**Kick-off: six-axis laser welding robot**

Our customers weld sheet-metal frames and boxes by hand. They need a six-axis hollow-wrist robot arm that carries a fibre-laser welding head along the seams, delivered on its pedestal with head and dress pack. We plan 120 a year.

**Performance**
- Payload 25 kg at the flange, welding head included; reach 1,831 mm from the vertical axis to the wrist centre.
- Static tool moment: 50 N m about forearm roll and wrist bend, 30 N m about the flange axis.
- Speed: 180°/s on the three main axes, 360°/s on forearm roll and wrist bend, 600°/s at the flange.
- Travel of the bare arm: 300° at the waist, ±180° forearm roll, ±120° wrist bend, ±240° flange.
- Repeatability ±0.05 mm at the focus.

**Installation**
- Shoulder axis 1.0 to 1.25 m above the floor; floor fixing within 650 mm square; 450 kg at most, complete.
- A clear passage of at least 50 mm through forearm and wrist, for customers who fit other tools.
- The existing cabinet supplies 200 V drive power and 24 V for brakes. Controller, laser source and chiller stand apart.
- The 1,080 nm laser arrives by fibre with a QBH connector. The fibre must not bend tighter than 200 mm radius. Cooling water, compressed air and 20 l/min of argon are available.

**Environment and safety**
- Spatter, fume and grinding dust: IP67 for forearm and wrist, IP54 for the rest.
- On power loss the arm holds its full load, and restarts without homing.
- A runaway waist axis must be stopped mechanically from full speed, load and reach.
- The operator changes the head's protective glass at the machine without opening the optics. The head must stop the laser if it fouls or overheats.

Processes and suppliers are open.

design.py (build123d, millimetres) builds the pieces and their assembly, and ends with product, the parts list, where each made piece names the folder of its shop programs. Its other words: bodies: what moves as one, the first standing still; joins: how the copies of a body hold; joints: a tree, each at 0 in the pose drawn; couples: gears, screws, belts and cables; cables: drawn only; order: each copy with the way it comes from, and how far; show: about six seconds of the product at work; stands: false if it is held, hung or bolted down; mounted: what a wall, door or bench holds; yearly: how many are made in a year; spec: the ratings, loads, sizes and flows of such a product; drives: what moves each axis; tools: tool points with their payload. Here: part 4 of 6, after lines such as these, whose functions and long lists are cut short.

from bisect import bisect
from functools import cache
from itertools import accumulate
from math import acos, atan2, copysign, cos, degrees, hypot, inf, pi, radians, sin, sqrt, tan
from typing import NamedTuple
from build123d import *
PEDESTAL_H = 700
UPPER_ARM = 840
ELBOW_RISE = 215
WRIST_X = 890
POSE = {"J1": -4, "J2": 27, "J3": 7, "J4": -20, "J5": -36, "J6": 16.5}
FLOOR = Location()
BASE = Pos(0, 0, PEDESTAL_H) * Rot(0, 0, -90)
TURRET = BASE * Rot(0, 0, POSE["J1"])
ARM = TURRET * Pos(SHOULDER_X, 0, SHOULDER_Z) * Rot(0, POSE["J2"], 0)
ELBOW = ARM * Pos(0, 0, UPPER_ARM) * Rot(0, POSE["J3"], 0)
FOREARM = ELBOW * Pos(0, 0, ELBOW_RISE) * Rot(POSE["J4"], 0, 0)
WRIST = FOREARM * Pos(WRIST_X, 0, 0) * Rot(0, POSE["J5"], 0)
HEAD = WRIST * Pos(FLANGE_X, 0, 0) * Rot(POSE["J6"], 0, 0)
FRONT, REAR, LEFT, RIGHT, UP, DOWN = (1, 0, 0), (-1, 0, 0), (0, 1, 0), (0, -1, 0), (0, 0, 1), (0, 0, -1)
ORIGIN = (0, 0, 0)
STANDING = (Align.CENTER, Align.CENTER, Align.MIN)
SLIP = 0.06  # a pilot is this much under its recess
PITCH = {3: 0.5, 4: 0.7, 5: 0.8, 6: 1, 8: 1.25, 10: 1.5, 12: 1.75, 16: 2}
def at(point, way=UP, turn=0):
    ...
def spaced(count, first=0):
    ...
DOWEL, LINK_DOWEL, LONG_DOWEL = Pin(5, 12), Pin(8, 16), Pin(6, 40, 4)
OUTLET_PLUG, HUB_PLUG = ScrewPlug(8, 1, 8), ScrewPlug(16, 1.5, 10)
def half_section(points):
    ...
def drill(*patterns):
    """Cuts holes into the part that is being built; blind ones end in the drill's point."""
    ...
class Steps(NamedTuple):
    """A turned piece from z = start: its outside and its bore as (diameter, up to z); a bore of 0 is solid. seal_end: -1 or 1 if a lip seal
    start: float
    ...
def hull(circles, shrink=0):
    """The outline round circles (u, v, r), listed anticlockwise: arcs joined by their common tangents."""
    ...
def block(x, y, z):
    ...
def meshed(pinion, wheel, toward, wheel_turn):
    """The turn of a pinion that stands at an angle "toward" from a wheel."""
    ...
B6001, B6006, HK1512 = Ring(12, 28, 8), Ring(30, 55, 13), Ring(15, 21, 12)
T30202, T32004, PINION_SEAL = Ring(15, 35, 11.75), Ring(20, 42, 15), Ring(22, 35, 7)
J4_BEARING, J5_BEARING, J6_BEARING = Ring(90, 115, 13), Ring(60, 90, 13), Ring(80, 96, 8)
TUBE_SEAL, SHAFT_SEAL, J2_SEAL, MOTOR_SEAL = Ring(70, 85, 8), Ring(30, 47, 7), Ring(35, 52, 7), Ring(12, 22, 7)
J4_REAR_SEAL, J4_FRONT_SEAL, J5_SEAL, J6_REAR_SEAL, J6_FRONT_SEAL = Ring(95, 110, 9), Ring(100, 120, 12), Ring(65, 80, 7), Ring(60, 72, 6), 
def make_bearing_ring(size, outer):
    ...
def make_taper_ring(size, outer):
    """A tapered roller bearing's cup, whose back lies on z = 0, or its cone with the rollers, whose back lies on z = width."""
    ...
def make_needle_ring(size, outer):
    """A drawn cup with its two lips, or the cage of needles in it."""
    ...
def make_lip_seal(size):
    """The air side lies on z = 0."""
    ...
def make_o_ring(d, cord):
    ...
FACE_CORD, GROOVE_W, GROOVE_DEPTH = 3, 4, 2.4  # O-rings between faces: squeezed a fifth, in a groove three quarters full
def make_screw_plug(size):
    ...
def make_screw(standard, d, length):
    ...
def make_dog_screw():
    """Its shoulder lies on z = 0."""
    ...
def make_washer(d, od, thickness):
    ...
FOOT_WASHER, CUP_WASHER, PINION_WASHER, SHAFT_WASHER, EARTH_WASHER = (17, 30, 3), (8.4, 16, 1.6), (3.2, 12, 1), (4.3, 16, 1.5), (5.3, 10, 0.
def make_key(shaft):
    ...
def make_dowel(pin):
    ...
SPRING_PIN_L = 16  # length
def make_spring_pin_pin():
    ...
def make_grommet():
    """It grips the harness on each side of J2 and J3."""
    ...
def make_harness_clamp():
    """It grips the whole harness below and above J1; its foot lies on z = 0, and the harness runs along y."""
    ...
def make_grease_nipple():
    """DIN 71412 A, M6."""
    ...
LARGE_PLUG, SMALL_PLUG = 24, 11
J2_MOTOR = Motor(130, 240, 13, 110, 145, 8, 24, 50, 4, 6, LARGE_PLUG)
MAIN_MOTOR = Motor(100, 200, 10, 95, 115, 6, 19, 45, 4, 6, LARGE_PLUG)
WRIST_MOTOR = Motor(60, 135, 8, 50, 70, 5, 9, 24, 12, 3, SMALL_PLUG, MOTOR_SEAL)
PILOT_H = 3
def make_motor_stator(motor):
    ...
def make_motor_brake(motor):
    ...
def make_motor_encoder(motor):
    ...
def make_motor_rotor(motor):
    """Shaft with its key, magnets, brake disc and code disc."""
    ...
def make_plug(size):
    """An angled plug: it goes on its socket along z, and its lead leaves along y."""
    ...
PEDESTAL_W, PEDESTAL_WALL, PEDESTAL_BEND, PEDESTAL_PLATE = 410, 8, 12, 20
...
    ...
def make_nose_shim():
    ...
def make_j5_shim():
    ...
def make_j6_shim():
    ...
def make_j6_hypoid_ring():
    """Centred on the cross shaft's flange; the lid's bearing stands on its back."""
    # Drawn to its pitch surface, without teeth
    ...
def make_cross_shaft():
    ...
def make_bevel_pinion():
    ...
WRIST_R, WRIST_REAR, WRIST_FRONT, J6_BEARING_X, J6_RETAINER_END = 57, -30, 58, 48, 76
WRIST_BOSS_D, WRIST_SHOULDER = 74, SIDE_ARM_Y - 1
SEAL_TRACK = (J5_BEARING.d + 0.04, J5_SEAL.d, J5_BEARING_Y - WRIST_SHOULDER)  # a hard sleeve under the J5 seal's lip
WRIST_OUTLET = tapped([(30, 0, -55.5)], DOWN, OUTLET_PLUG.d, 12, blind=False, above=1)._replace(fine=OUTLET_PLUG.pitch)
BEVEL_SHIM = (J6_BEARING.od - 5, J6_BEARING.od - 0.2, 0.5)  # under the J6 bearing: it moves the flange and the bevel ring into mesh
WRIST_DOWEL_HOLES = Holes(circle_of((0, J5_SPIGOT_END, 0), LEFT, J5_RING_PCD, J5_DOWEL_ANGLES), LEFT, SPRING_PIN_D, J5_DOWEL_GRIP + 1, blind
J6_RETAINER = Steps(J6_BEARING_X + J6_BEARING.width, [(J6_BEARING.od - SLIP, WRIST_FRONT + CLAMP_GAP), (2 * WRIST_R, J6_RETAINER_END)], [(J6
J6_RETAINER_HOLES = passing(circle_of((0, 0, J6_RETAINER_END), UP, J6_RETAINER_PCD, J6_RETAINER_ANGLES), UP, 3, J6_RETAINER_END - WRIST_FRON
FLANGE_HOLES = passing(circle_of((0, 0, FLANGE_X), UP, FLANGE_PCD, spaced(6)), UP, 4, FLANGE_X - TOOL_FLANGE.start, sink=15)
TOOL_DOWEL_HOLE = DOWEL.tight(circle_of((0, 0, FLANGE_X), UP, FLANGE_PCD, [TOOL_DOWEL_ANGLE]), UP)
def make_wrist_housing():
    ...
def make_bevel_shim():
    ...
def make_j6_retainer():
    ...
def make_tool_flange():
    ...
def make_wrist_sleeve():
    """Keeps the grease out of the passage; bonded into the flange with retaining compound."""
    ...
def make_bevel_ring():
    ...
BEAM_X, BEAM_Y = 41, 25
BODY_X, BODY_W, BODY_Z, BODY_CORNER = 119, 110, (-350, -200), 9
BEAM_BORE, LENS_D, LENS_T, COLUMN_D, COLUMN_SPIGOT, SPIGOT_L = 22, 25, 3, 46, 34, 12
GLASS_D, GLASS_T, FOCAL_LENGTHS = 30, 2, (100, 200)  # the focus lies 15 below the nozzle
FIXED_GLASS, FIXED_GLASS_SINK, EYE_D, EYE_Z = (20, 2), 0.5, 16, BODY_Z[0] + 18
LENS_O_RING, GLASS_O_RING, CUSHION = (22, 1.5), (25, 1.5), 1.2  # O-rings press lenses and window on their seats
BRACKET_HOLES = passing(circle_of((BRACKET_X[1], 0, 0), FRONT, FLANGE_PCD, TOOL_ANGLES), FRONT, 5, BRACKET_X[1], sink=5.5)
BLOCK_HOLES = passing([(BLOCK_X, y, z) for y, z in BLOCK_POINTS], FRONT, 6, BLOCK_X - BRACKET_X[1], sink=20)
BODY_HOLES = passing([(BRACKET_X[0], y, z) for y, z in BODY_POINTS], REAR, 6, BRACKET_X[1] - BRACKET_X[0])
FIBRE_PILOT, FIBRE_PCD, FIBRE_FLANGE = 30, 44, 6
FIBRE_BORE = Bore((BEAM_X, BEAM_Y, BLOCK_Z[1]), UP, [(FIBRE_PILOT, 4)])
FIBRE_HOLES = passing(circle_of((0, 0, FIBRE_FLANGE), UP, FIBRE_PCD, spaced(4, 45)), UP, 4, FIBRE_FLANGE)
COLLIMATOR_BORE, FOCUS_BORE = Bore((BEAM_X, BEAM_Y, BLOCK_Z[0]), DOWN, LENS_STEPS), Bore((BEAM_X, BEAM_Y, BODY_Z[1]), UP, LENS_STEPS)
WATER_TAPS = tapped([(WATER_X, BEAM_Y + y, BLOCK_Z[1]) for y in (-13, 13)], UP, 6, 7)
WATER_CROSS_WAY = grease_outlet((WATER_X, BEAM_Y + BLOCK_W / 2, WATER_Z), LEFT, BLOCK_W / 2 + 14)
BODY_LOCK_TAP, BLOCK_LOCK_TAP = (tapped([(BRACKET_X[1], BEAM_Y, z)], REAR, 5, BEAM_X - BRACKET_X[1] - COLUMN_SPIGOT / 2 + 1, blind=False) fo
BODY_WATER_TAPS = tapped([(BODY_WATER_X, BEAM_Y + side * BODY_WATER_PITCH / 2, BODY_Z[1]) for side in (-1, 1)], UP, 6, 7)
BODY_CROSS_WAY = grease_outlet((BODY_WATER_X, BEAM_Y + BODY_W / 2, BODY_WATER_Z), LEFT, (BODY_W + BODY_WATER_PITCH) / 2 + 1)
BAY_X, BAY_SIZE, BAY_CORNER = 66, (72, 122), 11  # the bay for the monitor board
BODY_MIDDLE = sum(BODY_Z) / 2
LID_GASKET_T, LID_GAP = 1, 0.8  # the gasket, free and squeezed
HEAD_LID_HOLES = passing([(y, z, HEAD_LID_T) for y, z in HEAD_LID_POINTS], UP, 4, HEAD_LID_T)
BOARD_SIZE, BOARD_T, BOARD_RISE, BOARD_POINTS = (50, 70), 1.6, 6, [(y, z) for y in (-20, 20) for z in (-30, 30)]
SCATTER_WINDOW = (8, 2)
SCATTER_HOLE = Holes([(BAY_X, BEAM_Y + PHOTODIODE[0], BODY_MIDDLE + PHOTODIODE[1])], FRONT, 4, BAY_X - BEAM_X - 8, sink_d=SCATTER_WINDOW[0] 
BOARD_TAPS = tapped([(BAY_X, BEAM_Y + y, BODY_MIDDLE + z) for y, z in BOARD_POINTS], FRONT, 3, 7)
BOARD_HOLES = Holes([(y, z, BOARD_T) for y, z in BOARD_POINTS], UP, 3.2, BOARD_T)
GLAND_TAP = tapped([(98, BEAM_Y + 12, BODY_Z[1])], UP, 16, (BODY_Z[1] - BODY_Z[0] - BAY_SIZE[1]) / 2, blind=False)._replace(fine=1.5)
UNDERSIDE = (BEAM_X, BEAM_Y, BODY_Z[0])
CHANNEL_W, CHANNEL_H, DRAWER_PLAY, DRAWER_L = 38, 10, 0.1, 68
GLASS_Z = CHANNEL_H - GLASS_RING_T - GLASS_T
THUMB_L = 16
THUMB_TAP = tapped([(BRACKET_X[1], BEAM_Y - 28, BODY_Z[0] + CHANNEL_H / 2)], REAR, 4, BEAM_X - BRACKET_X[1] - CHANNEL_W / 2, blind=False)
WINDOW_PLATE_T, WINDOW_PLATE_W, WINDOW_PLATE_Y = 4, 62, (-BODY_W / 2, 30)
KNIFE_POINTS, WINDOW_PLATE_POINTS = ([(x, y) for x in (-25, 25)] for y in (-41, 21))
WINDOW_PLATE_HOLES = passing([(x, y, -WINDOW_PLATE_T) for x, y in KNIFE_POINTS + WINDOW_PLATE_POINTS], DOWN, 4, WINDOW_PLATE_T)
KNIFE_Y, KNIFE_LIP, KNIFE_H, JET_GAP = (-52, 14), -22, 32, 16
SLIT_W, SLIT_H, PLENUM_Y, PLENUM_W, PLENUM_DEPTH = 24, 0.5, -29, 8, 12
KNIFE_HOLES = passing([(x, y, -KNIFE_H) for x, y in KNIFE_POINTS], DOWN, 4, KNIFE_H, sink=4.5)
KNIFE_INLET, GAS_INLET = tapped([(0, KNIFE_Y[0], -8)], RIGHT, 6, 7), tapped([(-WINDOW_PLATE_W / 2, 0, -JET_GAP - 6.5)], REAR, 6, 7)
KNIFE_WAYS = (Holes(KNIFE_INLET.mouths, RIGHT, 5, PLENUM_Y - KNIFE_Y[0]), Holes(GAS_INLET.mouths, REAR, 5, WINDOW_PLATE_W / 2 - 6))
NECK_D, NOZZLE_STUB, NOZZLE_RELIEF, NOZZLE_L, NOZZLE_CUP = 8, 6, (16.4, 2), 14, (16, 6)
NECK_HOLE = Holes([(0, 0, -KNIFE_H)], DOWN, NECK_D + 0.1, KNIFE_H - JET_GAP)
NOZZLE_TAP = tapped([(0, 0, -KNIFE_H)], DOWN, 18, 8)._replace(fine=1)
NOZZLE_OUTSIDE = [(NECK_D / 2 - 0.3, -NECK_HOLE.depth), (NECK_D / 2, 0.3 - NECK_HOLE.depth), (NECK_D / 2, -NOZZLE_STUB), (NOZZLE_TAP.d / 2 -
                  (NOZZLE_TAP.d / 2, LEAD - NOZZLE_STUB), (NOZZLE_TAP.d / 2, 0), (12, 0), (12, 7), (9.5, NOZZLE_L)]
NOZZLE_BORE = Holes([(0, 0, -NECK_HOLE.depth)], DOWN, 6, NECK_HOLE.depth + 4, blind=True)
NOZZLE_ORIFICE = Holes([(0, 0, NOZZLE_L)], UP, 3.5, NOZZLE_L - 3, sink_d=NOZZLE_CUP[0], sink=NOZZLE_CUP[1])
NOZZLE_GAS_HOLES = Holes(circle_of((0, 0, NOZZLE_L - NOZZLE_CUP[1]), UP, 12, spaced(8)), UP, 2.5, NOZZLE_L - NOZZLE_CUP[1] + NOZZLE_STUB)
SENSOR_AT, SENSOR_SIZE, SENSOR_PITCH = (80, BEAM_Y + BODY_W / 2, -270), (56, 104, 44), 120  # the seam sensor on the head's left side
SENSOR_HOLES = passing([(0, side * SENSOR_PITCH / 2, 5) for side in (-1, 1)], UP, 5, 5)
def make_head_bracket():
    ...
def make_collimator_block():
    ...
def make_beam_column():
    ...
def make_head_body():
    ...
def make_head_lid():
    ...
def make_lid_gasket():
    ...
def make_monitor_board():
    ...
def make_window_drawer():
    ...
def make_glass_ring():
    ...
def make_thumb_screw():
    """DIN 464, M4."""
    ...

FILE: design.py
def make_window_plate():
    """The drawer's floor, and the slit's roof."""
    with BuildPart() as plate:
        with BuildSketch():
            with Locations((0, sum(WINDOW_PLATE_Y) / 2)):
                RectangleRounded(WINDOW_PLATE_W, WINDOW_PLATE_Y[1] - WINDOW_PLATE_Y[0], BODY_CORNER)
            Circle(BEAM_BORE / 2, mode=Mode.SUBTRACT)
        extrude(amount=-WINDOW_PLATE_T)
        drill(WINDOW_PLATE_HOLES)
    return plate.part


def make_nozzle():
    """A tip that is screwed in by hand."""
    d, width = NOZZLE_RELIEF
    with BuildPart() as nozzle:
        revolve(half_section([*NOZZLE_OUTSIDE, (0, NOZZLE_L), (0, -NECK_HOLE.depth)]), Axis.Z)
        revolve(half_section([(d / 2, -width), (d, -width), (d, 0), (d / 2, 0)]), Axis.Z, mode=Mode.SUBTRACT)
        drill(NOZZLE_BORE, NOZZLE_ORIFICE, NOZZLE_GAS_HOLES)
    return nozzle.part


def make_air_knife():
    half = WINDOW_PLATE_W / 2
    with BuildPart() as knife:
        add(block((-half, half), KNIFE_Y, (-KNIFE_H, 0)))
        add(block((-half, half), (KNIFE_LIP, KNIFE_Y[1]), (-JET_GAP, 0)), mode=Mode.SUBTRACT)
        with BuildSketch():
            with Locations((0, PLENUM_Y)):
                SlotOverall(SLIT_W, PLENUM_W)
        extrude(amount=-PLENUM_DEPTH, mode=Mode.SUBTRACT)
        add(block((-SLIT_W / 2, SLIT_W / 2), (PLENUM_Y, KNIFE_LIP), (-SLIT_H, 0)), mode=Mode.SUBTRACT)
        drill(KNIFE_HOLES, KNIFE_INLET, GAS_INLET, *KNIFE_WAYS, NECK_HOLE, NOZZLE_TAP)
    return knife.part


def make_lens(focal_length):
    """Plano-convex in fused silica, with a flat land; the curved side looks along +z."""
    clear = BEAM_BORE / 2 - 0.5
    crown = LENS_T + clear ** 2 / (2 * 0.45 * focal_length)
    with BuildPart() as lens:
        with BuildSketch(Plane.XZ):
            with BuildLine():
                Polyline((0, crown), (0, 0), (LENS_D / 2, 0), (LENS_D / 2, LENS_T), (clear, LENS_T))
                TangentArc((0, crown), (clear, LENS_T), tangent=(1, 0))
            make_face()
        revolve(axis=Axis.Z)
    return lens.part


def make_window(d, thickness):
    with BuildPart() as glass:
        Cylinder(d / 2, thickness, align=STANDING)
    return glass.part


FIBRE_TOP = 112


def make_fibre_socket():
    """A QBH receiver with the fibre's plug in it."""
    with BuildPart() as socket:
        revolve(Steps(-3, [(FIBRE_PILOT - SLIP, 0), (54, FIBRE_FLANGE), (34, 30), (36, 48), (30, 84), (20, FIBRE_TOP)], [(BEAM_BORE, 20), (0, FIBRE_TOP)]).profile(), Axis.Z)
        drill(FIBRE_HOLES)
    return socket.part


FITTING_H = 19


def make_hose_fitting():
    """A push-in fitting, M6 for a 6 mm hose."""
    with BuildPart() as fitting:
        with BuildSketch():
            RegularPolygon(6, 6, major_radius=False)
        extrude(amount=4)
        revolve(Steps(-5, [(6, 0), (11.8, FITTING_H - 2.5), (10, FITTING_H)]).profile(), Axis.Z)
        revolve(half_section([(0, -5), (1.5, -5), (1.5, 2), (3.1, 2), (3.1, FITTING_H), (0, FITTING_H)]), Axis.Z, mode=Mode.SUBTRACT)
    return fitting.part


GLAND_H, GLAND_THREAD = 26, 10


def make_head_gland():
    with BuildPart() as gland:
        with BuildSketch():
            RegularPolygon(11, 6, major_radius=False)
        extrude(amount=6)
        revolve(Steps(-GLAND_THREAD, [(16, 0), (21, GLAND_H - 4), (16, GLAND_H)]).profile(), Axis.Z)
        Cylinder(5, 3 * GLAND_H, mode=Mode.SUBTRACT)
    return gland.part


def make_seam_sensor():
    with BuildPart() as sensor:
        Box(*SENSOR_SIZE, align=STANDING)
        chamfer(sensor.edges().group_by(Axis.Z)[-1].filter_by(Axis.X), 24)
        with BuildSketch():
            SlotCenterToCenter(SENSOR_PITCH, 16, rotation=90)
        extrude(amount=5)
        drill(SENSOR_HOLES)
    return sensor.part


# ---------------------------------------------------------------- Where the pieces stand

J1_UNIT, CUP = Pos(0, 0, BASE_H), TURRET * Pos(*J1_MOTOR_XY, CUP_Z)
J1_PINION_TURN = meshed(J1_PINION, J1_WHEEL, J1_MOTOR_ANGLE, 0)
J2_UNIT, J3_UNIT = TURRET * at(J2_MOUTH, RIGHT), ELBOW * at((0, J3_FACE, 0), RIGHT)
J4_CASE, FOREARM_AXIS = ELBOW * at((0, 0, ELBOW_RISE), FRONT), FOREARM * at(ORIGIN, FRONT)
GEARHEAD = ELBOW * at((BULKHEAD, 0, J4_MOTOR_Z), FRONT)
J4_PINION_AT = GEARHEAD * Rot(0, 0, meshed(J4_PINION, J4_WHEEL, -90, POSE["J4"]))
NOSE, J5_AXIS, J6_AXIS = FOREARM * at((WRIST_X, 0, 0), LEFT), WRIST * at(ORIGIN, LEFT), WRIST * at(ORIGIN, FRONT)
CROSS = J5_AXIS * Rot(0, 0, 180 / BEVEL_PINION.teeth - POSE["J6"] * BEVEL_RING.teeth / BEVEL_PINION.teeth)
FLANGE = J6_AXIS * Rot(0, 0, POSE["J6"])
SHAFTS = {j: FOREARM_AXIS * Pos(*xy) for j, xy in SHAFT_XY.items()}
MOTORS = {"J1": (MAIN_MOTOR, CUP * at((0, 0, CUP_T), DOWN, 180)), "J2": (J2_MOTOR, J2_UNIT * at((0, 0, J2_REDUCER.motor_z()), UP, -90)),
          "J3": (MAIN_MOTOR, J3_UNIT * Pos(0, 0, J3_REDUCER.motor_z())), "J4": (WRIST_MOTOR, GEARHEAD * at((0, 0, -GEARHEAD_L), UP, -90)),
          **{j: (WRIST_MOTOR, FOREARM_AXIS * Pos(*xy, MOTOR_X)) for j, xy in MOTOR_XY.items()}}
ROTORS = {**{j: place for j, (_, place) in MOTORS.items()}, "J1": CUP * at((0, 0, CUP_T), DOWN, -J1_PINION_TURN),
          **{j: FOREARM_AXIS * at((*xy, MOTOR_X), UP, meshed(WRIST_PINION, WRIST_WHEEL, MOTOR_ANGLE[j], 0)) for j, xy in MOTOR_XY.items()}}
PLUG_TURN = {"J1": (90, 90), "J2": (0, 90), "J3": (0, -90), "J4": (180, 180), "J5": (90, 180), "J6": (180, 180)}
POWER_PLUGS, SIGNAL_PLUGS = ({j: place * motor.sockets()[k] * Rot(0, 0, PLUG_TURN[j][k]) for j, (motor, place) in MOTORS.items()} for k in (0, 1))
PINION_SEATS = [at((0, 0, PINION_CUPS[0]), DOWN), at((0, 0, PINION_CUPS[1]), UP)]
BEARINGS = {"Cup bearing": (B6006, "6006", make_bearing_ring, [CUP * Pos(0, 0, -CUP_DEPTH)]),
            "J4 bearing": (J4_BEARING, "angular contact 71818 AC, 25 degrees, matched back to back with light preload", make_bearing_ring, [J4_CASE * Pos(0, 0, J4_BEARING_Z + k * J4_BEARING.width) for k in (0, 1)]),
            "Steady bearing": (HK1512, "drawn cup needle HK1512", make_needle_ring, [J4_CASE * Pos(*STEADY_BORE.mouth[:2], STEADY_Z)]),
            "Shaft bearing": (B6001, "6001-2RS", make_bearing_ring, [place * Pos(0, 0, SHAFT_BEARING_X) for place in SHAFTS.values()]),
            "Pinion bearing": (T30202, "taper roller 30202", make_taper_ring, [place * seat for place in SHAFTS.values() for seat in PINION_SEATS]),
            "J5 bearing": (J5_BEARING, "crossed roller", make_bearing_ring, [NOSE * Pos(0, 0, J5_BEARING_Y)]),
            "Cross shaft bearing": (T32004, "taper roller 32004 X", make_taper_ring, [J5_AXIS * Pos(0, 0, CROSS_BEARING_Y)]),
            "Lid bearing": (T30202, "taper roller 30202", make_taper_ring, [NOSE * at((0, 0, LID_CUP_Y), DOWN)]),
            "J6 bearing": (J6_BEARING, "crossed roller", make_bearing_ring, [J6_AXIS * Pos(0, 0, J6_BEARING_X)])}
J2_CARRIER, J3_CARRIER = ARM * at((0, J2_FACE, 0), RIGHT), ARM * at((0, J3_FACE, UPPER_ARM), RIGHT)
TOP_PLATE, STOP = Pos(0, 0, PEDESTAL_H - TOP_PLATE_T), BASE * STOP_SEAT
COUPLINGS = {j: place * Pos(0, 0, COUPLING_X) for j, place in SHAFTS.items()}
EARTH_LUG = BASE * PLATE * at((*EARTH_POINT, 0), DOWN, 180)
BONDS = {"base": BASE * BASE_EARTH_TAP.seats()[0], "upper arm": ARM * ARM_EARTH_TAP.seats()[0] * Rot(0, 0, 90)}  # the two links that carry no motor
BOND_LUGS = {body: place * Pos(0, 0, EARTH_WASHER[2]) for body, place in BONDS.items()}
HARNESS_CLAMPS = [BASE * at((BASE_CLAMP_X, 0, BOX_H - BOX_WALL), DOWN, 90), TURRET * at((0, GABLE[1], TURRET_CLAMP_Z), LEFT)]
LENS_SEATS = [HEAD * at(*seat[:2]) * Pos(0, 0, -SPIGOT_L - CUSHION) for seat in (COLLIMATOR_BORE, FOCUS_BORE)]
CELL_BOX = BASE * PLATE * Pos(CELL_BOX_U, 0, PLATE_T)
J3_COVER, GEAR_LID_AT = ELBOW * at((0, -J3_FACE, 0), LEFT), NOSE * Pos(0, 0, HYPOID_CASE_TOP)
FIBRE, WINDOW, SENSOR = HEAD * Pos(FIBRE_BORE.mouth), HEAD * Pos(UNDERSIDE), HEAD * at(SENSOR_AT, LEFT)
KNIFE = WINDOW * Pos(0, 0, -WINDOW_PLATE_T)
NOZZLE = KNIFE * NOZZLE_TAP.seats()[0]
GLAND = HEAD * at(GLAND_TAP.mouths[0])
HEAD_LID, BOARD = (HEAD * at((x, BEAM_Y, BODY_MIDDLE), FRONT) for x in (BODY_X + LID_GAP, BAY_X + BOARD_RISE))
JUNCTION, PIPE_LOCK = ELBOW * JUNCTION_SEAT, FOREARM * at((PIPE_LOCK_X, 0, -PIPE_D / 2), DOWN)
NIP_SCREW, TAPES = FOREARM_AXIS * NIP_HOLE.seats()[0], [J4_CASE * Rot(0, 0, TAPE_START + k * TAPE_SPAN) for k in range(2)]
GROMMETS = [TURRET * at(*GABLE_GROMMET[:2]), *(ARM * at(*seat[:2]) for seat in ARM_GROMMETS), ELBOW * at(*ELBOW_GROMMET[:2])]
CLAMPS = [ARM * at(pad, RIGHT) for pad in CLAMP_PADS]


def seated(frame, *patterns, lift=0):
    return [frame * seat for holes in patterns for seat in holes.seats(lift)]


def pins(pin, *rows, proud=None):
    """Each row is a body, the piece that the pins are pressed into, its frame and its holes. Gives pin, body, piece and place of each."""
    return [(pin, body, piece, place) for body, piece, frame, holes in rows for place in seated(frame, holes, lift=(proud or pin.length / 2) - pin.length)]


DOWELS = {
    "Dowel": pins(DOWEL, ("elbow", "Elbow housing", ELBOW, J4_DOWEL_HOLES), ("flange", "Tool flange", FLANGE, TOOL_DOWEL_HOLE), ("forearm", "J4 shaft", FOREARM_AXIS, J4_SHAFT_DOWEL_HOLE),
                  ("forearm", "Forearm", FOREARM, NOSE_DOWEL_HOLE), ("forearm", "Wrist gear case", FOREARM_AXIS, GEAR_CASE_DOWEL_HOLES), ("forearm", "Hypoid case", FOREARM, HYPOID_CASE_DOWEL_HOLES[1])),
    "Link dowel": pins(LINK_DOWEL, ("base", "Top plate", TOP_PLATE, TOP_PLATE_DOWEL_HOLES), ("turret", "Turret", TURRET, TURRET_DOWEL_HOLE),
                       ("upper arm", "J2 reducer carrier", J2_CARRIER, J2_REDUCER.dowel_hole()), ("upper arm", "J3 reducer carrier", J3_CARRIER, J3_REDUCER.dowel_hole())),
    "Long dowel": pins(LONG_DOWEL, ("forearm", "Wrist gear case", FOREARM_AXIS, LONG_DOWEL_HOLES), proud=2),
}
RING_DOWELS = [seat * Rot(0, 0, angle) for seat, angle in zip(seated(WRIST, WRIST_DOWEL_HOLES, lift=SPRING_PIN_L - J5_DOWEL_GRIP), J5_DOWEL_ANGLES)]


class Screws(NamedTuple):
    body: str
    places: list
    d: int
    length: int
    standard: str = "ISO4762"


BUTTON, SET_SCREW = "ISO7380", "ISO4026"
SCREWS = {
    "Foot bolt": Screws("base", seated(BASE, FOOT_HOLES, lift=FOOT_WASHER[2]), 16, 40),
    "Plate screw": Screws("base", seated(BASE * PLATE, PLATE_HOLES), 5, 14),
    "Socket screw": Screws("base", [BASE * PLATE * Pos(u, v, PLATE_T + FITTING_FLANGE) for u, v in SOCKET_POINTS], 4, 8),
    "Cell lid screw": Screws("base", [BASE * PLATE * Pos(u, v, PLATE_T + 2 * FITTING_FLANGE) for u, v in CELL_BOX_POINTS], 4, 12),
    "Earth screw": Screws("base", seated(BASE * PLATE, EARTH_TAP), 5, 14),
    "Base earth screw": Screws("base", [BOND_LUGS["base"] * Pos(0, 0, LUG_T)], 5, 10),

    "Base clamp screw": Screws("base", seated(BASE, BASE_CLAMP_HOLES), 6, 25),
    "Stop pin screw": Screws("base", seated(BASE, STOP_LOCK_TAP, lift=16 - STOP_LOCK_TAP.depth), 6, 16, SET_SCREW),
    "Tube screw": Screws("base", seated(BASE * Pos(0, 0, DECK_SEAT), TUBE_HOLES), 5, 12),
    "J1 case bolt": Screws("base", seated(BASE, J1_CASE_HOLES), 12, 35),
    "Centre gear screw": Screws("J1 centre gear", seated(TURRET * J1_UNIT, J1_WHEEL_HOLES), 5, 16),
    "Turret bolt": Screws("turret", seated(TURRET, J1_BOLT_HOLES), 12, 35),
    "Turret clamp screw": Screws("turret", seated(TURRET, TURRET_CLAMP_HOLES), 6, 65),
    "Cup bolt": Screws("turret", seated(CUP, CUP_HOLES, lift=CUP_WASHER[2]), 8, 30),
    "J1 motor screw": Screws("turret", seated(MOTORS["J1"][1], MAIN_MOTOR.holes()), 6, 20),
    "J1 pinion bolt": Screws("J1 rotor", seated(CUP, J1_PINION_HOLE), 6, 60),
    "J2 case bolt": Screws("turret", seated(J2_UNIT, J2_REDUCER.case_holes()), 8, 30),
    "J2 motor screw": Screws("turret", seated(MOTORS["J2"][1], J2_MOTOR.holes()), 8, 25),
    "J2 input bolt": Screws("J2 rotor", [J2_UNIT], 6, 20),
    "Motor cover screw": Screws("turret", seated(TURRET, *COVER_HOLES), 5, 20, BUTTON),
    "Shoulder bolt": Screws("upper arm", seated(ARM, HUBS[0].bolt_holes(), lift=HUBS[0].washer()[2]), 12, 40),
    "Elbow bolt": Screws("upper arm", seated(ARM, HUBS[1].bolt_holes(), lift=HUBS[1].washer()[2]), 10, 35),
    "Cap screw": Screws("upper arm", seated(ARM, *(hub.cap_holes() for hub in HUBS)), 5, 12),
    "Clamp screw": Screws("upper arm", seated(ARM, CLAMP_HOLES), 5, 12),
    "Arm earth screw": Screws("upper arm", [BOND_LUGS["upper arm"] * Pos(0, 0, LUG_T)], 5, 10),
    "J3 case bolt": Screws("elbow", seated(J3_UNIT, J3_REDUCER.case_holes()), 8, 50),
    "J3 motor screw": Screws("elbow", seated(MOTORS["J3"][1], MAIN_MOTOR.holes()), 6, 20),
    "J3 input bolt": Screws("J3 rotor", [J3_UNIT], 6, 20),
    "J3 cover screw": Screws("elbow", seated(J3_COVER, J3_COVER_HOLES), 5, 14),
    "Gearhead screw": Screws("elbow", seated(ELBOW, GEARHEAD_HOLES), 5, 20),
    "J4 motor screw": Screws("elbow", seated(MOTORS["J4"][1], WRIST_MOTOR.holes()), 5, 16),
    "J4 pinion screw": Screws("J4 pinion", seated(GEARHEAD, J4_PINION_HOLE), 5, 30),
    "J4 case screw": Screws("elbow", seated(J4_CASE, J4_CASE_HOLES), 6, 60),
    "J4 retainer screw": Screws("elbow", seated(J4_CASE, J4_RETAINER_HOLES), 5, 20),
    "Elbow cover screw": Screws("elbow", seated(ELBOW, REAR_COVER_HOLES), 5, 16),
    "Elbow blanking screw": Screws("elbow", seated(ELBOW, ELBOW_BRACKET_TAP), 8, 10),
    "Junction screw": Screws("elbow", seated(JUNCTION, JUNCTION_HOLES), 4, 12),
    "Drum screw": Screws("forearm", seated(FOREARM_AXIS, DRUM_HOLES), 3, 12),
    "Ring gear screw": Screws("forearm", seated(FOREARM_AXIS, J4_WHEEL_HOLES[0]), 6, 35),
    "Scissor screw": Screws("forearm", seated(FOREARM_AXIS, SCISSOR_TAPS, lift=SCISSOR_BUSH[2] + SCISSOR_WASHER[2]), 3, 12, BUTTON),
    "Forearm bolt": Screws("forearm", seated(FOREARM_AXIS, J4_WHEEL_HOLES[1]), 6, 90),
    "Liner screw": Screws("forearm", [FOREARM * at((LINER_SCREW_X, 0, -LINER_GROOVE_D / 2 - 20), DOWN)], 5, 20, SET_SCREW),
    "Large blanking screw": Screws("forearm", seated(FOREARM, EQUIPMENT_TAPS[0], lift=-0.5), 10, 10, SET_SCREW),
    "Small blanking screw": Screws("forearm", seated(FOREARM, EQUIPMENT_TAPS[1], lift=-0.5), 5, 6, SET_SCREW),
    "Motor plate screw": Screws("forearm", seated(FOREARM_AXIS, MOTOR_PLATE_HOLES), 4, 12),
    "Wrist motor screw": Screws("forearm", [seat for j in SHAFTS for seat in seated(MOTORS[j][1], WRIST_MOTOR.holes())], 5, 16),
    "Gear case screw": Screws("forearm", seated(FOREARM_AXIS, GEAR_CASE_HOLES), 6, 40),
    "Gear case plug": Screws("forearm", seated(FOREARM_AXIS, GEAR_CASE_OUTLET), 6, 6, SET_SCREW),
    "Nose screw": Screws("forearm", seated(FOREARM, NOSE_HOLES), 5, 45),
    "Carrier screw": Screws("forearm", seated(FOREARM_AXIS, CARRIER_HOLES), 6, 35),
    "Gear lid screw": Screws("forearm", seated(GEAR_LID_AT, LID_HOLES), 5, 14),
    "Side cover screw": Screws("forearm", seated(FOREARM, SIDE_COVER_HOLES), 4, 40),
    **{f"{j} pinion screw": Screws(f"{j} rotor", [ROTORS[j] * Pos(0, 0, WRIST_PINION_BLANK.outside[0][1] + PINION_WASHER[2])], 3, 8) for j in SHAFTS},
    **{f"{j} wheel screw": Screws(f"{j} shaft", [SHAFTS[j] * at((0, 0, WHEEL_Z[0] - SHAFT_WASHER[2]), DOWN)], 4, 10, BUTTON) for j in SHAFTS},
    **{f"{j} coupling screw": Screws(f"{j} shaft", seated(COUPLINGS[j], COUPLING_HOLES), 4, 16) for j in SHAFTS},
    "J5 ring screw": Screws("wrist", seated(J5_AXIS, J5_RING_HOLES), 4, 16),
    "J6 ring screw": Screws("cross shaft", seated(CROSS, J6_RING_HOLES), 4, 16),
    "J6 retainer screw": Screws("wrist", seated(J6_AXIS, J6_RETAINER_HOLES), 3, 20),
    "Flange screw": Screws("flange", seated(FLANGE, FLANGE_HOLES), 4, 40),
    "Bracket screw": Screws("flange", seated(HEAD, BRACKET_HOLES), 5, 12),
    "Block screw": Screws("flange", seated(HEAD, BLOCK_HOLES), 6, 65),
    "Head body screw": Screws("flange", seated(HEAD, BODY_HOLES), 6, 20),
    "Fibre socket screw": Screws("flange", seated(FIBRE, FIBRE_HOLES), 4, 12),
    "Column screw": Screws("flange", seated(HEAD, BODY_LOCK_TAP, BLOCK_LOCK_TAP, lift=-0.5), 5, 16, SET_SCREW),
    "Window plate screw": Screws("flange", seated(WINDOW, WINDOW_PLATE_HOLES)[len(KNIFE_POINTS):], 4, 12),
    "Air knife screw": Screws("flange", seated(KNIFE, KNIFE_HOLES), 4, 40),
    "Board screw": Screws("flange", seated(BOARD, BOARD_HOLES), 3, 12),
    "Head lid screw": Screws("flange", seated(HEAD_LID, HEAD_LID_HOLES), 4, 10, BUTTON),
    "Sensor screw": Screws("flange", seated(SENSOR, SENSOR_HOLES), 5, 12),
}
BOARD_SPACER, NIP_SCREW_L = (3.2, 6, BOARD_RISE), 12


def screws(name):
    _, places, d, length, standard = SCREWS[name]
    return [place * make_screw(standard, d, length) for place in places]


def rings(name, outer):
    size, _, make, places = BEARINGS[name]
    return [place * make(size, outer) for place in places]


def dowels(name):
    return [place * make_dowel(pin) for pin, _, _, place in DOWELS[name]]


def motor_parts(make, *joints):
    return [(ROTORS[j] if make is make_motor_rotor else MOTORS[j][1]) * make(MOTORS[j][0]) for j in joints]


if __name__ == "__main__":
    shell, cell, grommet, clamp, nipple = make_pedestal_shell(), make_cell(), make_grommet(), make_conduit_clamp(), make_grease_nipple()
    key, fitting, lug, harness_clamp, coupling, lock_nut = make_key(12), make_hose_fitting(), make_earth_lug(), make_harness_clamp(), make_coupling(), make_lock_nut()
    outlet_plug, hub_plug = make_screw_plug(OUTLET_PLUG), make_screw_plug(HUB_PLUG)
    wrist_pinion, wrist_wheel, drive_shaft, hypoid_pinion = make_wrist_pinion(), make_wrist_wheel(), make_drive_shaft(), make_hypoid_pinion()
    assembly = Compound(children=[
        FLOOR * make_floor_plate(),  # Floor plate-1
        *[at((0, 0, PEDESTAL_PLATE), UP, turn) * shell for turn in spaced(2)],  # Pedestal shell
        TOP_PLATE * make_top_plate(),  # Top plate-1
        BASE * make_base(),  # Base-1
        STOP * make_stop_pin(),  # Stop pin-1
        *[place * harness_clamp for place in HARNESS_CLAMPS],  # Harness clamp
        *[place * make_washer(*FOOT_WASHER) for place in seated(BASE, FOOT_HOLES)],  # Foot washer
        BASE * PLATE * make_connector_plate(),  # Connector plate-1
        BASE * PLATE * at((SOCKET_U, SOCKET_V[0], PLATE_T), UP, 90) * make_base_socket(POWER_CONTACTS),  # Power socket-1
        BASE * PLATE * at((SOCKET_U, SOCKET_V[1], PLATE_T), UP, 90) * make_base_socket(SIGNAL_CONTACTS),  # Signal socket-1
        *[place * lug for place in (EARTH_LUG, *BOND_LUGS.values())],  # Earth lug
        *[place * make_washer(*EARTH_WASHER) for place in BONDS.values()],  # Earth washer
        EARTH_LUG * Pos(0, 0, LUG_T) * make_earth_nut(),  # Earth nut-1
        CELL_BOX * make_cell_box(),  # Cell box-1
        *[CELL_BOX * Pos(u, v, FITTING_FLANGE - CELL_L) * cell for u, v in CELL_POINTS],  # Cell
        CELL_BOX * Pos(0, 0, FITTING_FLANGE) * make_cell_lid(),  # Cell lid-1
        BASE * Pos(0, 0, DECK_SEAT) * make_cable_tube(),  # Cable tube-1
        BASE * Pos(0, 0, DECK_SEAT + sum(TUBE_GROOVE[1:]) / 2) * make_o_ring(*TUBE_O_RING),  # Tube O-ring-1
        BASE * J1_UNIT * make_j1_reducer_case(),  # J1 reducer case-1
        BASE * J1_UNIT * Pos(0, 0, GROOVE_DEPTH / 2) * make_o_ring(*J1_O_RING),  # J1 O-ring-1
        TURRET * J1_UNIT * make_j1_reducer_carrier(),  # J1 reducer carrier-1
        TURRET * J1_UNIT * make_j1_reducer_input(),  # J1 reducer input-1
        TURRET * J1_UNIT * make_centre_gear(),  # Centre gear-1
        TURRET * make_turret(),  # Turret-1
        TURRET * Pos(0, 0, TURRET_Z + GROOVE_DEPTH / 2) * make_turret_o_ring(),  # Turret O-ring-1
        TURRET * at((0, 0, TURRET_Z + TUBE_SEAL_BORE.steps[0][1]), DOWN) * make_lip_seal(TUBE_SEAL),  # Tube seal-1
        CUP * make_motor_cup(),  # Motor cup-1
        CUP * Pos(0, 0, -GROOVE_DEPTH / 2) * make_o_ring(*CUP_O_RING),  # Cup O-ring-1
        *[place * make_washer(*CUP_WASHER) for place in seated(CUP, CUP_HOLES)],  # Cup washer
        CUP * at((0, 0, MOTOR_CUP.inside[1][1]), DOWN) * make_lip_seal(SHAFT_SEAL),  # Input seal-1
        CUP * Rot(0, 0, J1_PINION_TURN) * make_j1_pinion(),  # J1 pinion-1
        J2_UNIT * make_reducer_case(J2_REDUCER),  # J2 reducer case-1
        J2_UNIT * Pos(0, 0, O_RING_Z) * make_o_ring(*J2_REDUCER.o_ring()),  # J2 O-ring-1
        J2_CARRIER * make_reducer_carrier(J2_REDUCER),  # J2 reducer carrier-1
        ROTORS["J2"] * Pos(0, 0, -J2_REDUCER.motor_z()) * make_reducer_input(J2_REDUCER),  # J2 reducer input-1
        MOTORS["J2"][1] * Pos(0, 0, 4.5) * make_lip_seal(J2_SEAL),  # J2 input seal-1
        TURRET * make_motor_cover(),  # Motor cover-1
        ARM * make_upper_arm(),  # Upper arm-1
        *[ARM * at(*hub.recess()[:2]) * Pos(0, 0, GROOVE_DEPTH / 2 - hub.recess().steps[0][1]) * make_o_ring(*CARRIER_O_RING) for hub in HUBS],  # Carrier O-ring
        *[place * make_washer(*HUBS[0].washer()) for place in seated(ARM, HUBS[0].bolt_holes())],  # Shoulder washer
        *[place * make_washer(*HUBS[1].washer()) for place in seated(ARM, HUBS[1].bolt_holes())],  # Elbow washer
        *[place * hub_plug for place in seated(ARM, *(hub.middle_hole() for hub in HUBS))],  # Hub plug
        ARM * make_hub_cap(HUBS[0]),  # Shoulder cap-1
        ARM * make_hub_cap(HUBS[1]),  # Elbow cap-1
        *[place * clamp for place in CLAMPS],  # Conduit clamp
        *[place * grommet for place in GROMMETS],  # Grommet
        J3_UNIT * make_reducer_case(J3_REDUCER),  # J3 reducer case-1
        J3_UNIT * Pos(0, 0, O_RING_Z) * make_o_ring(*J3_REDUCER.o_ring()),  # J3 O-ring-1
        J3_CARRIER * make_reducer_carrier(J3_REDUCER),  # J3 reducer carrier-1
        ROTORS["J3"] * Pos(0, 0, -J3_REDUCER.motor_z()) * make_reducer_input(J3_REDUCER),  # J3 reducer input-1
        MOTORS["J3"][1] * Pos(0, 0, 4.5) * make_lip_seal(SHAFT_SEAL),  # Input seal-2
        ELBOW * make_elbow_housing(),  # Elbow housing-1
        ELBOW * make_elbow_cover(),  # Elbow cover-1
        J4_CASE * Pos(0, 0, BARREL_REAR + COVER_WALL) * make_pipe_wiper(),  # Pipe wiper-1
        J3_COVER * make_j3_cover(),  # J3 motor cover-1
        GEARHEAD * make_gearhead_case(),  # Gearhead case-1
        J4_PINION_AT * make_gearhead_output(),  # Gearhead output-1
        ROTORS["J4"] * Pos(0, 0, GEARHEAD_L) * make_gearhead_sun(),  # Gearhead sun-1
        J4_PINION_AT * make_j4_pinion(),  # J4 pinion-1
        J4_CASE * make_j4_gear_case(),  # J4 gear case-1
        J4_CASE * make_j4_retainer(),  # J4 retainer-1
        J4_CASE * Pos(0, 0, J4_FACE - J4_SEAL_BORE.steps[0][1]) * make_lip_seal(J4_REAR_SEAL),  # J4 rear seal-1
        J4_CASE * at((0, 0, J4_RETAINER.inside[0][1] + J4_FRONT_SEAL.width), DOWN) * make_lip_seal(J4_FRONT_SEAL),  # J4 front seal-1
        FOREARM_AXIS * make_j4_shaft(),  # J4 shaft-1
        FOREARM_AXIS * make_j4_ring_gear(),  # J4 ring gear-1
        FOREARM_AXIS * make_j4_scissor_gear(),  # J4 scissor gear-1
        *[place * make_washer(*SCISSOR_BUSH) for place in seated(FOREARM_AXIS, SCISSOR_TAPS)],  # Scissor bush
        *[place * make_washer(*SCISSOR_WASHER) for place in seated(FOREARM_AXIS, SCISSOR_TAPS, lift=SCISSOR_BUSH[2])],  # Scissor washer
        FOREARM_AXIS * make_cable_drum(),  # Cable drum-1
        NIP_SCREW * make_screw(BUTTON, 3, NIP_SCREW_L),  # Nip screw-1
        JUNCTION * make_junction(),  # Cable junction-1
        *[place * make_glide_tape() for place in TAPES],  # Glide tape
        FOREARM_AXIS * make_j4_pipe(),  # J4 pipe-1
        PIPE_LOCK * make_dog_screw(),  # Pipe lock screw-1
        FOREARM * make_forearm(),  # Forearm-1
        FOREARM * make_side_cover(),  # Side cover-1
        FOREARM_AXIS * Pos(0, 0, LINER_X) * make_liner(),  # Liner-1
        FOREARM_AXIS * Pos(0, 0, PIPE_GLAND_X) * make_o_ring(*PIPE_O_RING),  # Pipe O-ring-1
        FOREARM_AXIS * Pos(0, 0, SEAT_GLAND_X) * make_o_ring(*LINER_O_RING),  # Liner O-ring-1
        FOREARM_AXIS * make_motor_plate(),  # Motor plate-1
        FOREARM_AXIS * make_wrist_gear_case(),  # Wrist gear case-1
        *[ROTORS[j] * wrist_pinion for j in SHAFTS],  # Wrist pinion
        *[ROTORS[j] * Pos(0, 0, WRIST_PINION_BLANK.outside[0][1]) * make_washer(*PINION_WASHER) for j in SHAFTS],  # Pinion washer
        *[place * wrist_wheel for place in SHAFTS.values()],  # Wrist wheel
        *[place * drive_shaft for place in SHAFTS.values()],  # Drive shaft
        *[place * Pos(0, 0, DRIVE_SHAFT_KEY) * key for place in SHAFTS.values()],  # Key
        *[place * at((0, 0, WHEEL_Z[0]), DOWN) * make_washer(*SHAFT_WASHER) for place in SHAFTS.values()],  # Shaft washer
        FOREARM * make_hypoid_case(),  # Hypoid case-1
        SHAFTS["J5"] * hypoid_pinion,  # J5 hypoid pinion-1
        SHAFTS["J6"] * hypoid_pinion,  # J6 hypoid pinion-1
        *[place * coupling for place in COUPLINGS.values()],  # Coupling
        *[place * Pos(0, 0, PINION_CUPS[1] + T30202.width) * make_washer(*PINION_SHIM) for place in SHAFTS.values()],  # Pinion shim

        *[place * Pos(0, 0, CARRIER_X) * make_washer(*PINION_SLEEVE) for place in SHAFTS.values()],  # Pinion sleeve
        *[place * Pos(0, 0, CARRIER_X + 1) * make_lip_seal(PINION_SEAL) for place in SHAFTS.values()],  # Pinion seal
        *[place * Pos(0, 0, CARRIER_X - LOCK_NUT[2]) * lock_nut for place in SHAFTS.values()],  # Lock nut
        FOREARM_AXIS * make_pinion_carrier(),  # Pinion carrier-1
        FOREARM_AXIS * Pos(0, 0, CARRIER_FLANGE_X - GASKET_T) * make_carrier_gasket(),  # Carrier gasket-1
        NOSE * Pos(0, 0, LID_CUP_Y) * make_washer(*LID_SHIM),  # Lid shim-1
        GEAR_LID_AT * make_gear_lid(),  # Gear lid-1
        NOSE * Pos(0, 0, SIDE_ARM_Y + 0.5) * make_lip_seal(J5_SEAL),  # J5 seal-1
        NOSE * Pos(0, 0, J5_BEARING_Y - NOSE_SHIM[2]) * make_nose_shim(),  # Nose shim-1
        *[place * nipple for place in seated(TURRET, J2_NIPPLE) + seated(ELBOW, J3_NIPPLE) + seated(J4_CASE, J4_NIPPLE) + seated(GEAR_LID_AT, LID_NIPPLE) + seated(BASE, J1_NIPPLE, lift=0.7) + seated(FOREARM_AXIS, GEAR_CASE_INLET)],  # Grease nipple
        *[place * outlet_plug for place in seated(TURRET, J1_OUTLET[1], lift=-1) + seated(J4_CASE, J4_OUTLET[1], lift=-1) + seated(WRIST, WRIST_OUTLET, lift=-1)],  # Outlet plug
        WRIST * make_wrist_housing(),  # Wrist housing-1
        J5_AXIS * make_j5_hypoid_ring(),  # J5 hypoid ring-1
        J5_AXIS * Pos(0, 0, J5_HUB_END) * make_j5_shim(),  # J5 shim-1
        J5_AXIS * Pos(0, 0, WRIST_SHOULDER) * make_washer(*SEAL_TRACK),  # Seal track-1
        CROSS * make_cross_shaft(),  # Cross shaft-1
        CROSS * Pos(0, 0, CROSS_KEY) * make_key(CROSS_D),  # Cross shaft key-1
        CROSS * Pos(0, 0, CROSS_BEARING_Y - CROSS_SHIM[2]) * make_washer(*CROSS_SHIM),  # Cross shaft shim-1
        CROSS * Pos(0, 0, CROSS_END) * make_j6_shim(),  # J6 shim-1
        CROSS * make_j6_hypoid_ring(),  # J6 hypoid ring-1
        CROSS * make_bevel_pinion(),  # Bevel pinion-1
        J6_AXIS * Pos(0, 0, J6_BEARING_X - BEVEL_SHIM[2]) * make_bevel_shim(),  # Bevel shim-1
        J6_AXIS * make_j6_retainer(),  # J6 retainer-1
        J6_AXIS * Pos(0, 0, WRIST_REAR + 1) * make_lip_seal(J6_REAR_SEAL),  # J6 rear seal-1
        J6_AXIS * at((0, 0, J6_RETAINER.inside[1][1] + J6_FRONT_SEAL.width), DOWN) * make_lip_seal(J6_FRONT_SEAL),  # J6 front seal-1
        FLANGE * make_bevel_ring(),  # Bevel ring-1
        FLANGE * make_tool_flange(),  # Tool flange-1
        FLANGE * make_wrist_sleeve(),  # Wrist sleeve-1
        HEAD * make_head_bracket(),  # Head bracket-1
        HEAD * make_collimator_block(),  # Collimator block-1
        HEAD * Pos(BEAM_X, BEAM_Y) * make_beam_column(),  # Beam column-1
        HEAD * make_head_body(),  # Head body-1
        HEAD * SCATTER_HOLE.seats()[0] * make_window(*SCATTER_WINDOW),  # Scatter window-1
        HEAD_LID * Pos(0, 0, -LID_GAP) * make_lid_gasket(),  # Lid gasket-1
        HEAD_LID * make_head_lid(),  # Head lid-1
        LENS_SEATS[0] * Pos(0, 0, -LENS_T) * make_lens(FOCAL_LENGTHS[0]),  # Collimating lens-1
        LENS_SEATS[1] * Pos(0, 0, -LENS_T) * make_lens(FOCAL_LENGTHS[1]),  # Focusing lens-1
        *[place * Pos(0, 0, CUSHION / 2) * make_o_ring(*LENS_O_RING) for place in LENS_SEATS],  # Lens O-ring
        WINDOW * make_window_drawer(),  # Window drawer-1
        WINDOW * Pos(0, 0, GLASS_Z) * make_window(GLASS_D, GLASS_T),  # Cover glass-1
        WINDOW * Pos(0, 0, CHANNEL_H + FIXED_GLASS_SINK) * make_window(*FIXED_GLASS),  # Fixed glass-1
        WINDOW * Pos(0, 0, GLASS_Z + GLASS_T) * make_glass_ring(),  # Glass ring-1
        WINDOW * Pos(0, 0, GLASS_Z - CUSHION / 2) * make_o_ring(*GLASS_O_RING),  # Glass O-ring-1
        WINDOW * make_window_plate(),  # Window plate-1
        HEAD * THUMB_TAP.seats(THUMB_L - THUMB_TAP.depth - DRAWER_PLAY)[0] * make_thumb_screw(),  # Thumb screw-1
        HEAD * BODY_CROSS_WAY[1].seats(-1)[0] * outlet_plug,  # Cross way plug-1
        HEAD * WATER_CROSS_WAY[1].seats(-1)[0] * outlet_plug,  # Water plug-1
        NOZZLE * make_nozzle(),  # Nozzle-1
        KNIFE * make_air_knife(),  # Air knife-1
        FIBRE * make_fibre_socket(),  # Fibre socket-1
        *[place * fitting for place in seated(HEAD, WATER_TAPS) + seated(KNIFE, KNIFE_INLET, GAS_INLET) + seated(HEAD, BODY_WATER_TAPS)],  # Hose fitting
        GLAND * make_head_gland(),  # Head gland-1
        BOARD * make_monitor_board(),  # Monitor board-1
        *[place * make_washer(*BOARD_SPACER) for place in seated(HEAD, BOARD_TAPS)],  # Board spacer
        SENSOR * make_seam_sensor(),  # Seam sensor-1
        *motor_parts(make_motor_stator, "J1", "J3"),  # Main motor stator
        *motor_parts(make_motor_brake, "J1", "J3"),  # Main motor brake
        *motor_parts(make_motor_encoder, "J1", "J3"),  # Main motor encoder
        *motor_parts(make_motor_rotor, "J1", "J3"),  # Main motor rotor
        *motor_parts(make_motor_stator, "J2"),  # J2 motor stator
        *motor_parts(make_motor_brake, "J2"),  # J2 motor brake
        *motor_parts(make_motor_encoder, "J2"),  # J2 motor encoder
        *motor_parts(make_motor_rotor, "J2"),  # J2 motor rotor
        *motor_parts(make_motor_stator, "J4", "J5", "J6"),  # Wrist motor stator
        *motor_parts(make_motor_brake, "J4", "J5", "J6"),  # Wrist motor brake
        *motor_parts(make_motor_encoder, "J4", "J5", "J6"),  # Wrist motor encoder
        *motor_parts(make_motor_rotor, "J4", "J5", "J6"),  # Wrist motor rotor
        *[MOTORS[j][1] * Pos(0, 0, PILOT_H - MOTOR_SEAL.width) * make_lip_seal(MOTOR_SEAL) for j in ("J4", "J5", "J6")],  # Motor seal
        *[POWER_PLUGS[j] * make_plug(LARGE_PLUG) for j in ("J1", "J2", "J3")],  # Main power plug
        *[POWER_PLUGS[j] * make_plug(SMALL_PLUG) for j in ("J4", "J5", "J6")],  # Wrist power plug
        *[place * make_plug(SMALL_PLUG) for place in SIGNAL_PLUGS.values()],  # Encoder plug
        *rings("Cup bearing", True),  # Cup bearing outer ring
        *rings("Cup bearing", False),  # Cup bearing inner ring
        *rings("J4 bearing", True),  # J4 bearing outer ring
        *rings("J4 bearing", False),  # J4 bearing inner ring
        *rings("Steady bearing", True),  # Steady bearing outer ring
        *rings("Steady bearing", False),  # Steady bearing inner ring
        *rings("Shaft bearing", True),  # Shaft bearing outer ring
        *rings("Shaft bearing", False),  # Shaft bearing inner ring
        *rings("Pinion bearing", True),  # Pinion bearing outer ring
        *rings("Pinion bearing", False),  # Pinion bearing inner ring
        *rings("J5 bearing", True),  # J5 bearing outer ring
        *rings("J5 bearing", False),  # J5 bearing inner ring
        *rings("Cross shaft bearing", True),  # Cross shaft bearing outer ring
        *rings("Cross shaft bearing", False),  # Cross shaft bearing inner ring
        *rings("Lid bearing", True),  # Lid bearing outer ring
        *rings("Lid bearing", False),  # Lid bearing inner ring
        *rings("J6 bearing", True),  # J6 bearing outer ring
        *rings("J6 bearing", False),  # J6 bearing inner ring
        *dowels("Dowel"),  # Dowel
        *dowels("Link dowel"),  # Link dowel
        *dowels("Long dowel"),  # Long dowel
        *(place * make_spring_pin_pin() for place in RING_DOWELS),  # Ring dowel
        *screws("Foot bolt"),  # Foot bolt
        *screws("Plate screw"),  # Plate screw
        *screws("Socket screw"),  # Socket screw
        *screws("Cell lid screw"),  # Cell lid screw
        *screws("Earth screw"),  # Earth screw
        *screws("Base earth screw"),  # Base earth screw
        *screws("Base clamp screw"),  # Base clamp screw
        *screws("Stop pin screw"),  # Stop pin screw
        *screws("Tube screw"),  # Tube screw
        *screws("J1 case bolt"),  # J1 case bolt
        *screws("Centre gear screw"),  # Centre gear screw
        *screws("Turret bolt"),  # Turret bolt
        *screws("Turret clamp screw"),  # Turret clamp screw
        *screws("Cup bolt"),  # Cup bolt
        *screws("J1 motor screw"),  # J1 motor screw
        *screws("J1 pinion bolt"),  # J1 pinion bolt
        *screws("J2 case bolt"),  # J2 case bolt
        *screws("J2 motor screw"),  # J2 motor screw
        *screws("J2 input bolt"),  # J2 input bolt
        *screws("Motor cover screw"),  # Motor cover screw
        *screws("Shoulder bolt"),  # Shoulder bolt
        *screws("Elbow bolt"),  # Elbow bolt
        *screws("Cap screw"),  # Cap screw
        *screws("Clamp screw"),  # Clamp screw
        *screws("Arm earth screw"),  # Arm earth screw
        *screws("J3 case bolt"),  # J3 case bolt
        *screws("J3 motor screw"),  # J3 motor screw
        *screws("J3 input bolt"),  # J3 input bolt
        *screws("J3 cover screw"),  # J3 cover screw
        *screws("Gearhead screw"),  # Gearhead screw
        *screws("J4 motor screw"),  # J4 motor screw
        *screws("J4 pinion screw"),  # J4 pinion screw
        *screws("J4 case screw"),  # J4 case screw
        *screws("J4 retainer screw"),  # J4 retainer screw
        *screws("Elbow cover screw"),  # Elbow cover screw
        *screws("Elbow blanking screw"),  # Elbow blanking screw
        *screws("Junction screw"),  # Junction screw
        *screws("Drum screw"),  # Drum screw
        *screws("Ring gear screw"),  # Ring gear screw
        *screws("Scissor screw"),  # Scissor screw
        *screws("Forearm bolt"),  # Forearm bolt
        *screws("Liner screw"),  # Liner screw
        *screws("Large blanking screw"),  # Large blanking screw
        *screws("Small blanking screw"),  # Small blanking screw
        *screws("Motor plate screw"),  # Motor plate screw
        *screws("Wrist motor screw"),  # Wrist motor screw
        *screws("Gear case screw"),  # Gear case screw
        *screws("Gear case plug"),  # Gear case plug
        *screws("Nose screw"),  # Nose screw
        *screws("Carrier screw"),  # Carrier screw
        *screws("Gear lid screw"),  # Gear lid screw
        *screws("Side cover screw"),  # Side cover screw
        *screws("J5 pinion screw"),  # J5 pinion screw
        *screws("J6 pinion screw"),  # J6 pinion screw
        *screws("J5 wheel screw"),  # J5 wheel screw
        *screws("J6 wheel screw"),  # J6 wheel screw
        *screws("J5 coupling screw"),  # J5 coupling screw
        *screws("J6 coupling screw"),  # J6 coupling screw
        *screws("J5 ring screw"),  # J5 ring screw
        *screws("J6 ring screw"),  # J6 ring screw
        *screws("J6 retainer screw"),  # J6 retainer screw
        *screws("Flange screw"),  # Flange screw
        *screws("Bracket screw"),  # Bracket screw
        *screws("Block screw"),  # Block screw
        *screws("Head body screw"),  # Head body screw
        *screws("Fibre socket screw"),  # Fibre socket screw
        *screws("Column screw"),  # Column screw
        *screws("Window plate screw"),  # Window plate screw
        *screws("Air knife screw"),  # Air knife screw
        *screws("Board screw"),  # Board screw
        *screws("Head lid screw"),  # Head lid screw
        *screws("Sensor screw"),  # Sensor screw
    ])


# ---------------------------------------------------------------- Product

YELLOW, GREY, BLUE_GREY, BLACKENED, SILVER = "#f7dc0a paint", "#23262d paint", "#3b4a6b paint", "blackened steel", "aluminium"
MILD, GEAR_STEEL, SHAFT_STEEL, CAST_LIGHT, MILLED_LIGHT = "mild steel S235", "case-hardening steel 16MnCr5", "steel C45", "aluminium A356", "aluminium 6061-T6"
MADE = {
    "Floor plate": (MILD, BLUE_GREY), "Pedestal shell": (MILD, BLUE_GREY), "Top plate": (MILD, BLUE_GREY), "Base": ("ductile iron", GREY), "Connector plate": (MILD, GREY),
    "Cable tube": (SHAFT_STEEL, "steel"), "Centre gear": (GEAR_STEEL, "steel"), "Turret": ("ductile iron", YELLOW), "Motor cup": (MILLED_LIGHT, SILVER), "J1 pinion": (GEAR_STEEL, "steel"),
    "Motor cover": (CAST_LIGHT, YELLOW), "Upper arm": (CAST_LIGHT, YELLOW), "Shoulder cap": (CAST_LIGHT, YELLOW), "Elbow cap": (CAST_LIGHT, YELLOW),
    "Elbow housing": (CAST_LIGHT, YELLOW), "Elbow cover": (CAST_LIGHT, YELLOW), "J3 motor cover": (CAST_LIGHT, YELLOW), "J4 pinion": (GEAR_STEEL, "steel"), "J4 gear case": (CAST_LIGHT, YELLOW),
    "J4 retainer": (SHAFT_STEEL, BLACKENED), "J4 shaft": (SHAFT_STEEL, "steel"), "J4 ring gear": (GEAR_STEEL, "steel"), "Forearm": (CAST_LIGHT, YELLOW), "Side cover": (CAST_LIGHT, YELLOW),
    "Liner": ("acetal (POM)", "black plastic"), "Motor plate": (MILLED_LIGHT, SILVER), "Wrist gear case": (MILLED_LIGHT, SILVER), "Wrist pinion": (GEAR_STEEL, "steel"),
    "Wrist wheel": (GEAR_STEEL, "steel"), "Drive shaft": (SHAFT_STEEL, "steel"), "Hypoid case": (MILLED_LIGHT, YELLOW), "Pinion carrier": (MILLED_LIGHT, YELLOW), "Gear lid": (MILLED_LIGHT, YELLOW),
    "Wrist housing": (CAST_LIGHT, YELLOW), "Nose shim": ("stainless steel 304", "steel"), "J5 shim": ("stainless steel 304", "steel"), "Cross shaft": (SHAFT_STEEL, "steel"),
    "J6 retainer": (SHAFT_STEEL, BLACKENED), "Tool flange": (SHAFT_STEEL, BLACKENED), "Wrist sleeve": ("stainless steel 304", "steel"),
    "Head bracket": (MILLED_LIGHT, SILVER), "Collimator block": (MILLED_LIGHT, SILVER), "Beam column": (MILLED_LIGHT, SILVER), "Head body": (MILLED_LIGHT, "white paint"),
    "Head lid": ("aluminium 5052-H32", "white paint"), "Nozzle": ("copper", "copper"), "Air knife": (MILLED_LIGHT, SILVER), "Monitor board": ("FR4", "green plastic"),
    "Stop pin": ("structural steel S355", BLACKENED), "J4 scissor gear": (GEAR_STEEL, "steel"), "J4 pipe": (MILLED_LIGHT, SILVER), "J6 shim": ("stainless steel 304", "steel"),
    "Carrier gasket": ("foam", "black rubber"), "Window drawer": (MILLED_LIGHT, SILVER), "Window plate": ("aluminium 5052-H32", SILVER),
    "Bevel shim": ("stainless steel 304", "steel"), "Cable drum": ("PA12", "black plastic"), "Glass ring": ("PTFE", "white plastic"), "Lid gasket": ("rubber EPDM", "black rubber"),
}


def threads(*patterns):
    return [{"male": False, "d": holes.thread, "pitch": holes.pitch(), "from": list(p), "to": list(Vector(p) - Vector(holes.way) * holes.depth)} for holes in patterns for p in holes.mouths]


def stub(d, length, pitch=None, top=0, male=True):
    return [{"male": male, "d": d, "pitch": pitch or PITCH[d], "from": [0, 0, top], "to": [0, 0, top - length]}]


def bought(name, grams, finish="steel", material="steel", tapped_in=(), **more):
    return {"bought": name, "grams": grams, "finish": finish, "material": material, **({"threads": threads(*tapped_in)} if tapped_in else {}), **more}


def motor_pieces(name, motor, sold_as, grams):
    """Stator, brake, encoder and rotor of one servo motor."""
    looks = {"stator": ("black paint", "steel"), "brake": ("black paint", "steel"), "encoder": ("red plastic", "PBT-GF30"), "rotor": ("steel", "steel")}
    return {f"{name} {part}": bought(sold_as, g, *look, [motor.end_hole()] * (part == "rotor")) for (part, look), g in zip(looks.items(), grams)}


def reducer_pieces(name, sold_as, grams, case_taps, carrier_taps, input_taps):
    return {f"{name} reducer {part}": bought(sold_as, g, BLACKENED, "steel", taps) for part, g, taps in zip(("case", "carrier", "input"), grams, (case_taps, carrier_taps, input_taps))}


def ring_grams(size):
    return round((size.od ** 2 - size.d ** 2) * size.width / 400)


SEALS = {"Tube seal": TUBE_SEAL, "Input seal": SHAFT_SEAL, "J2 input seal": J2_SEAL, "J4 rear seal": J4_REAR_SEAL, "J4 front seal": J4_FRONT_SEAL, "J5 seal": J5_SEAL, "J6 rear seal": J6_REAR_SEAL, "J6 front seal": J6_FRONT_SEAL,
         "Pinion seal": PINION_SEAL, "Motor seal": MOTOR_SEAL}
O_RINGS = {"J1 O-ring": J1_O_RING, "Tube O-ring": TUBE_O_RING, "Turret O-ring": (round(hull(TURRET_GROOVE).outer_wire().length / pi) - FACE_CORD, FACE_CORD), "Cup O-ring": CUP_O_RING,
           "J2 O-ring": J2_REDUCER.o_ring(), "J3 O-ring": J3_REDUCER.o_ring(), "Carrier O-ring": CARRIER_O_RING, "Pipe O-ring": PIPE_O_RING, "Liner O-ring": LINER_O_RING}
REDUCER_PEAK = {"J1": 2940, "J2": 3060, "J3": 1500}
J1_TILT = 3920  # what J1's main bearing bears in service; J2's peak and the weight ahead of J1 tilt it with 3200
GEARHEAD_NAME, BEVEL_SET = f"planetary gearhead, size 60, {GEARHEAD_RATIO}:1", f"bevel gear set, module 1.5, {BEVEL_PINION.teeth}:{BEVEL_RING.teeth}, hardened and lapped"
J5_SET, J6_SET = (f"hypoid reducer set {ratio}:1, pinion and ring, hardened and lapped" for ratio in (J5_HYPOID, J6_HYPOID))
CELL_BOX_NAME = "battery box for four C cells, with contact springs and 0.5 A resettable fuse"
BOUGHT = {
    **motor_pieces("Main motor", MAIN_MOTOR, "AC servo motor 200 V 2 kW 6.4 Nm, 5000 rpm at most, with 24 V 8 Nm brake and absolute encoder", (3900, 1000, 300, 1300)),
    **motor_pieces("J2 motor", J2_MOTOR, "AC servo motor 200 V 3 kW 12 Nm, 5000 rpm at most, with 24 V 16 Nm brake and absolute encoder", (7500, 1900, 400, 2700)),
    **motor_pieces("Wrist motor", WRIST_MOTOR, "AC servo motor 200 V 0.4 kW 1.27 Nm, 6000 rpm at most, with oil seal, 24 V 1.5 Nm brake and absolute encoder", (850, 350, 130, 270)),
    **reducer_pieces("J1", f"hollow cycloidal reducer {J1_REDUCTION}:1, {REDUCER_PEAK['J1']} Nm peak, sealed main bearing for {J1_TILT} Nm of tilt", (8200, 11500, 1300), [J1_CASE_TAPS], [J1_CARRIER_TAPS], [J1_INPUT_TAPS]),
    **reducer_pieces("J2", f"cycloidal reducer {J2_REDUCER.ratio}:1, {REDUCER_PEAK['J2']} Nm peak, sealed main bearing", (4900, 8700, 300), [], [J2_REDUCER.carrier_taps()], []),
    **reducer_pieces("J3", f"cycloidal reducer {J3_REDUCER.ratio}:1, {REDUCER_PEAK['J3']} Nm peak, sealed main bearing", (4100, 4600, 200), [], [J3_REDUCER.carrier_taps()], []),
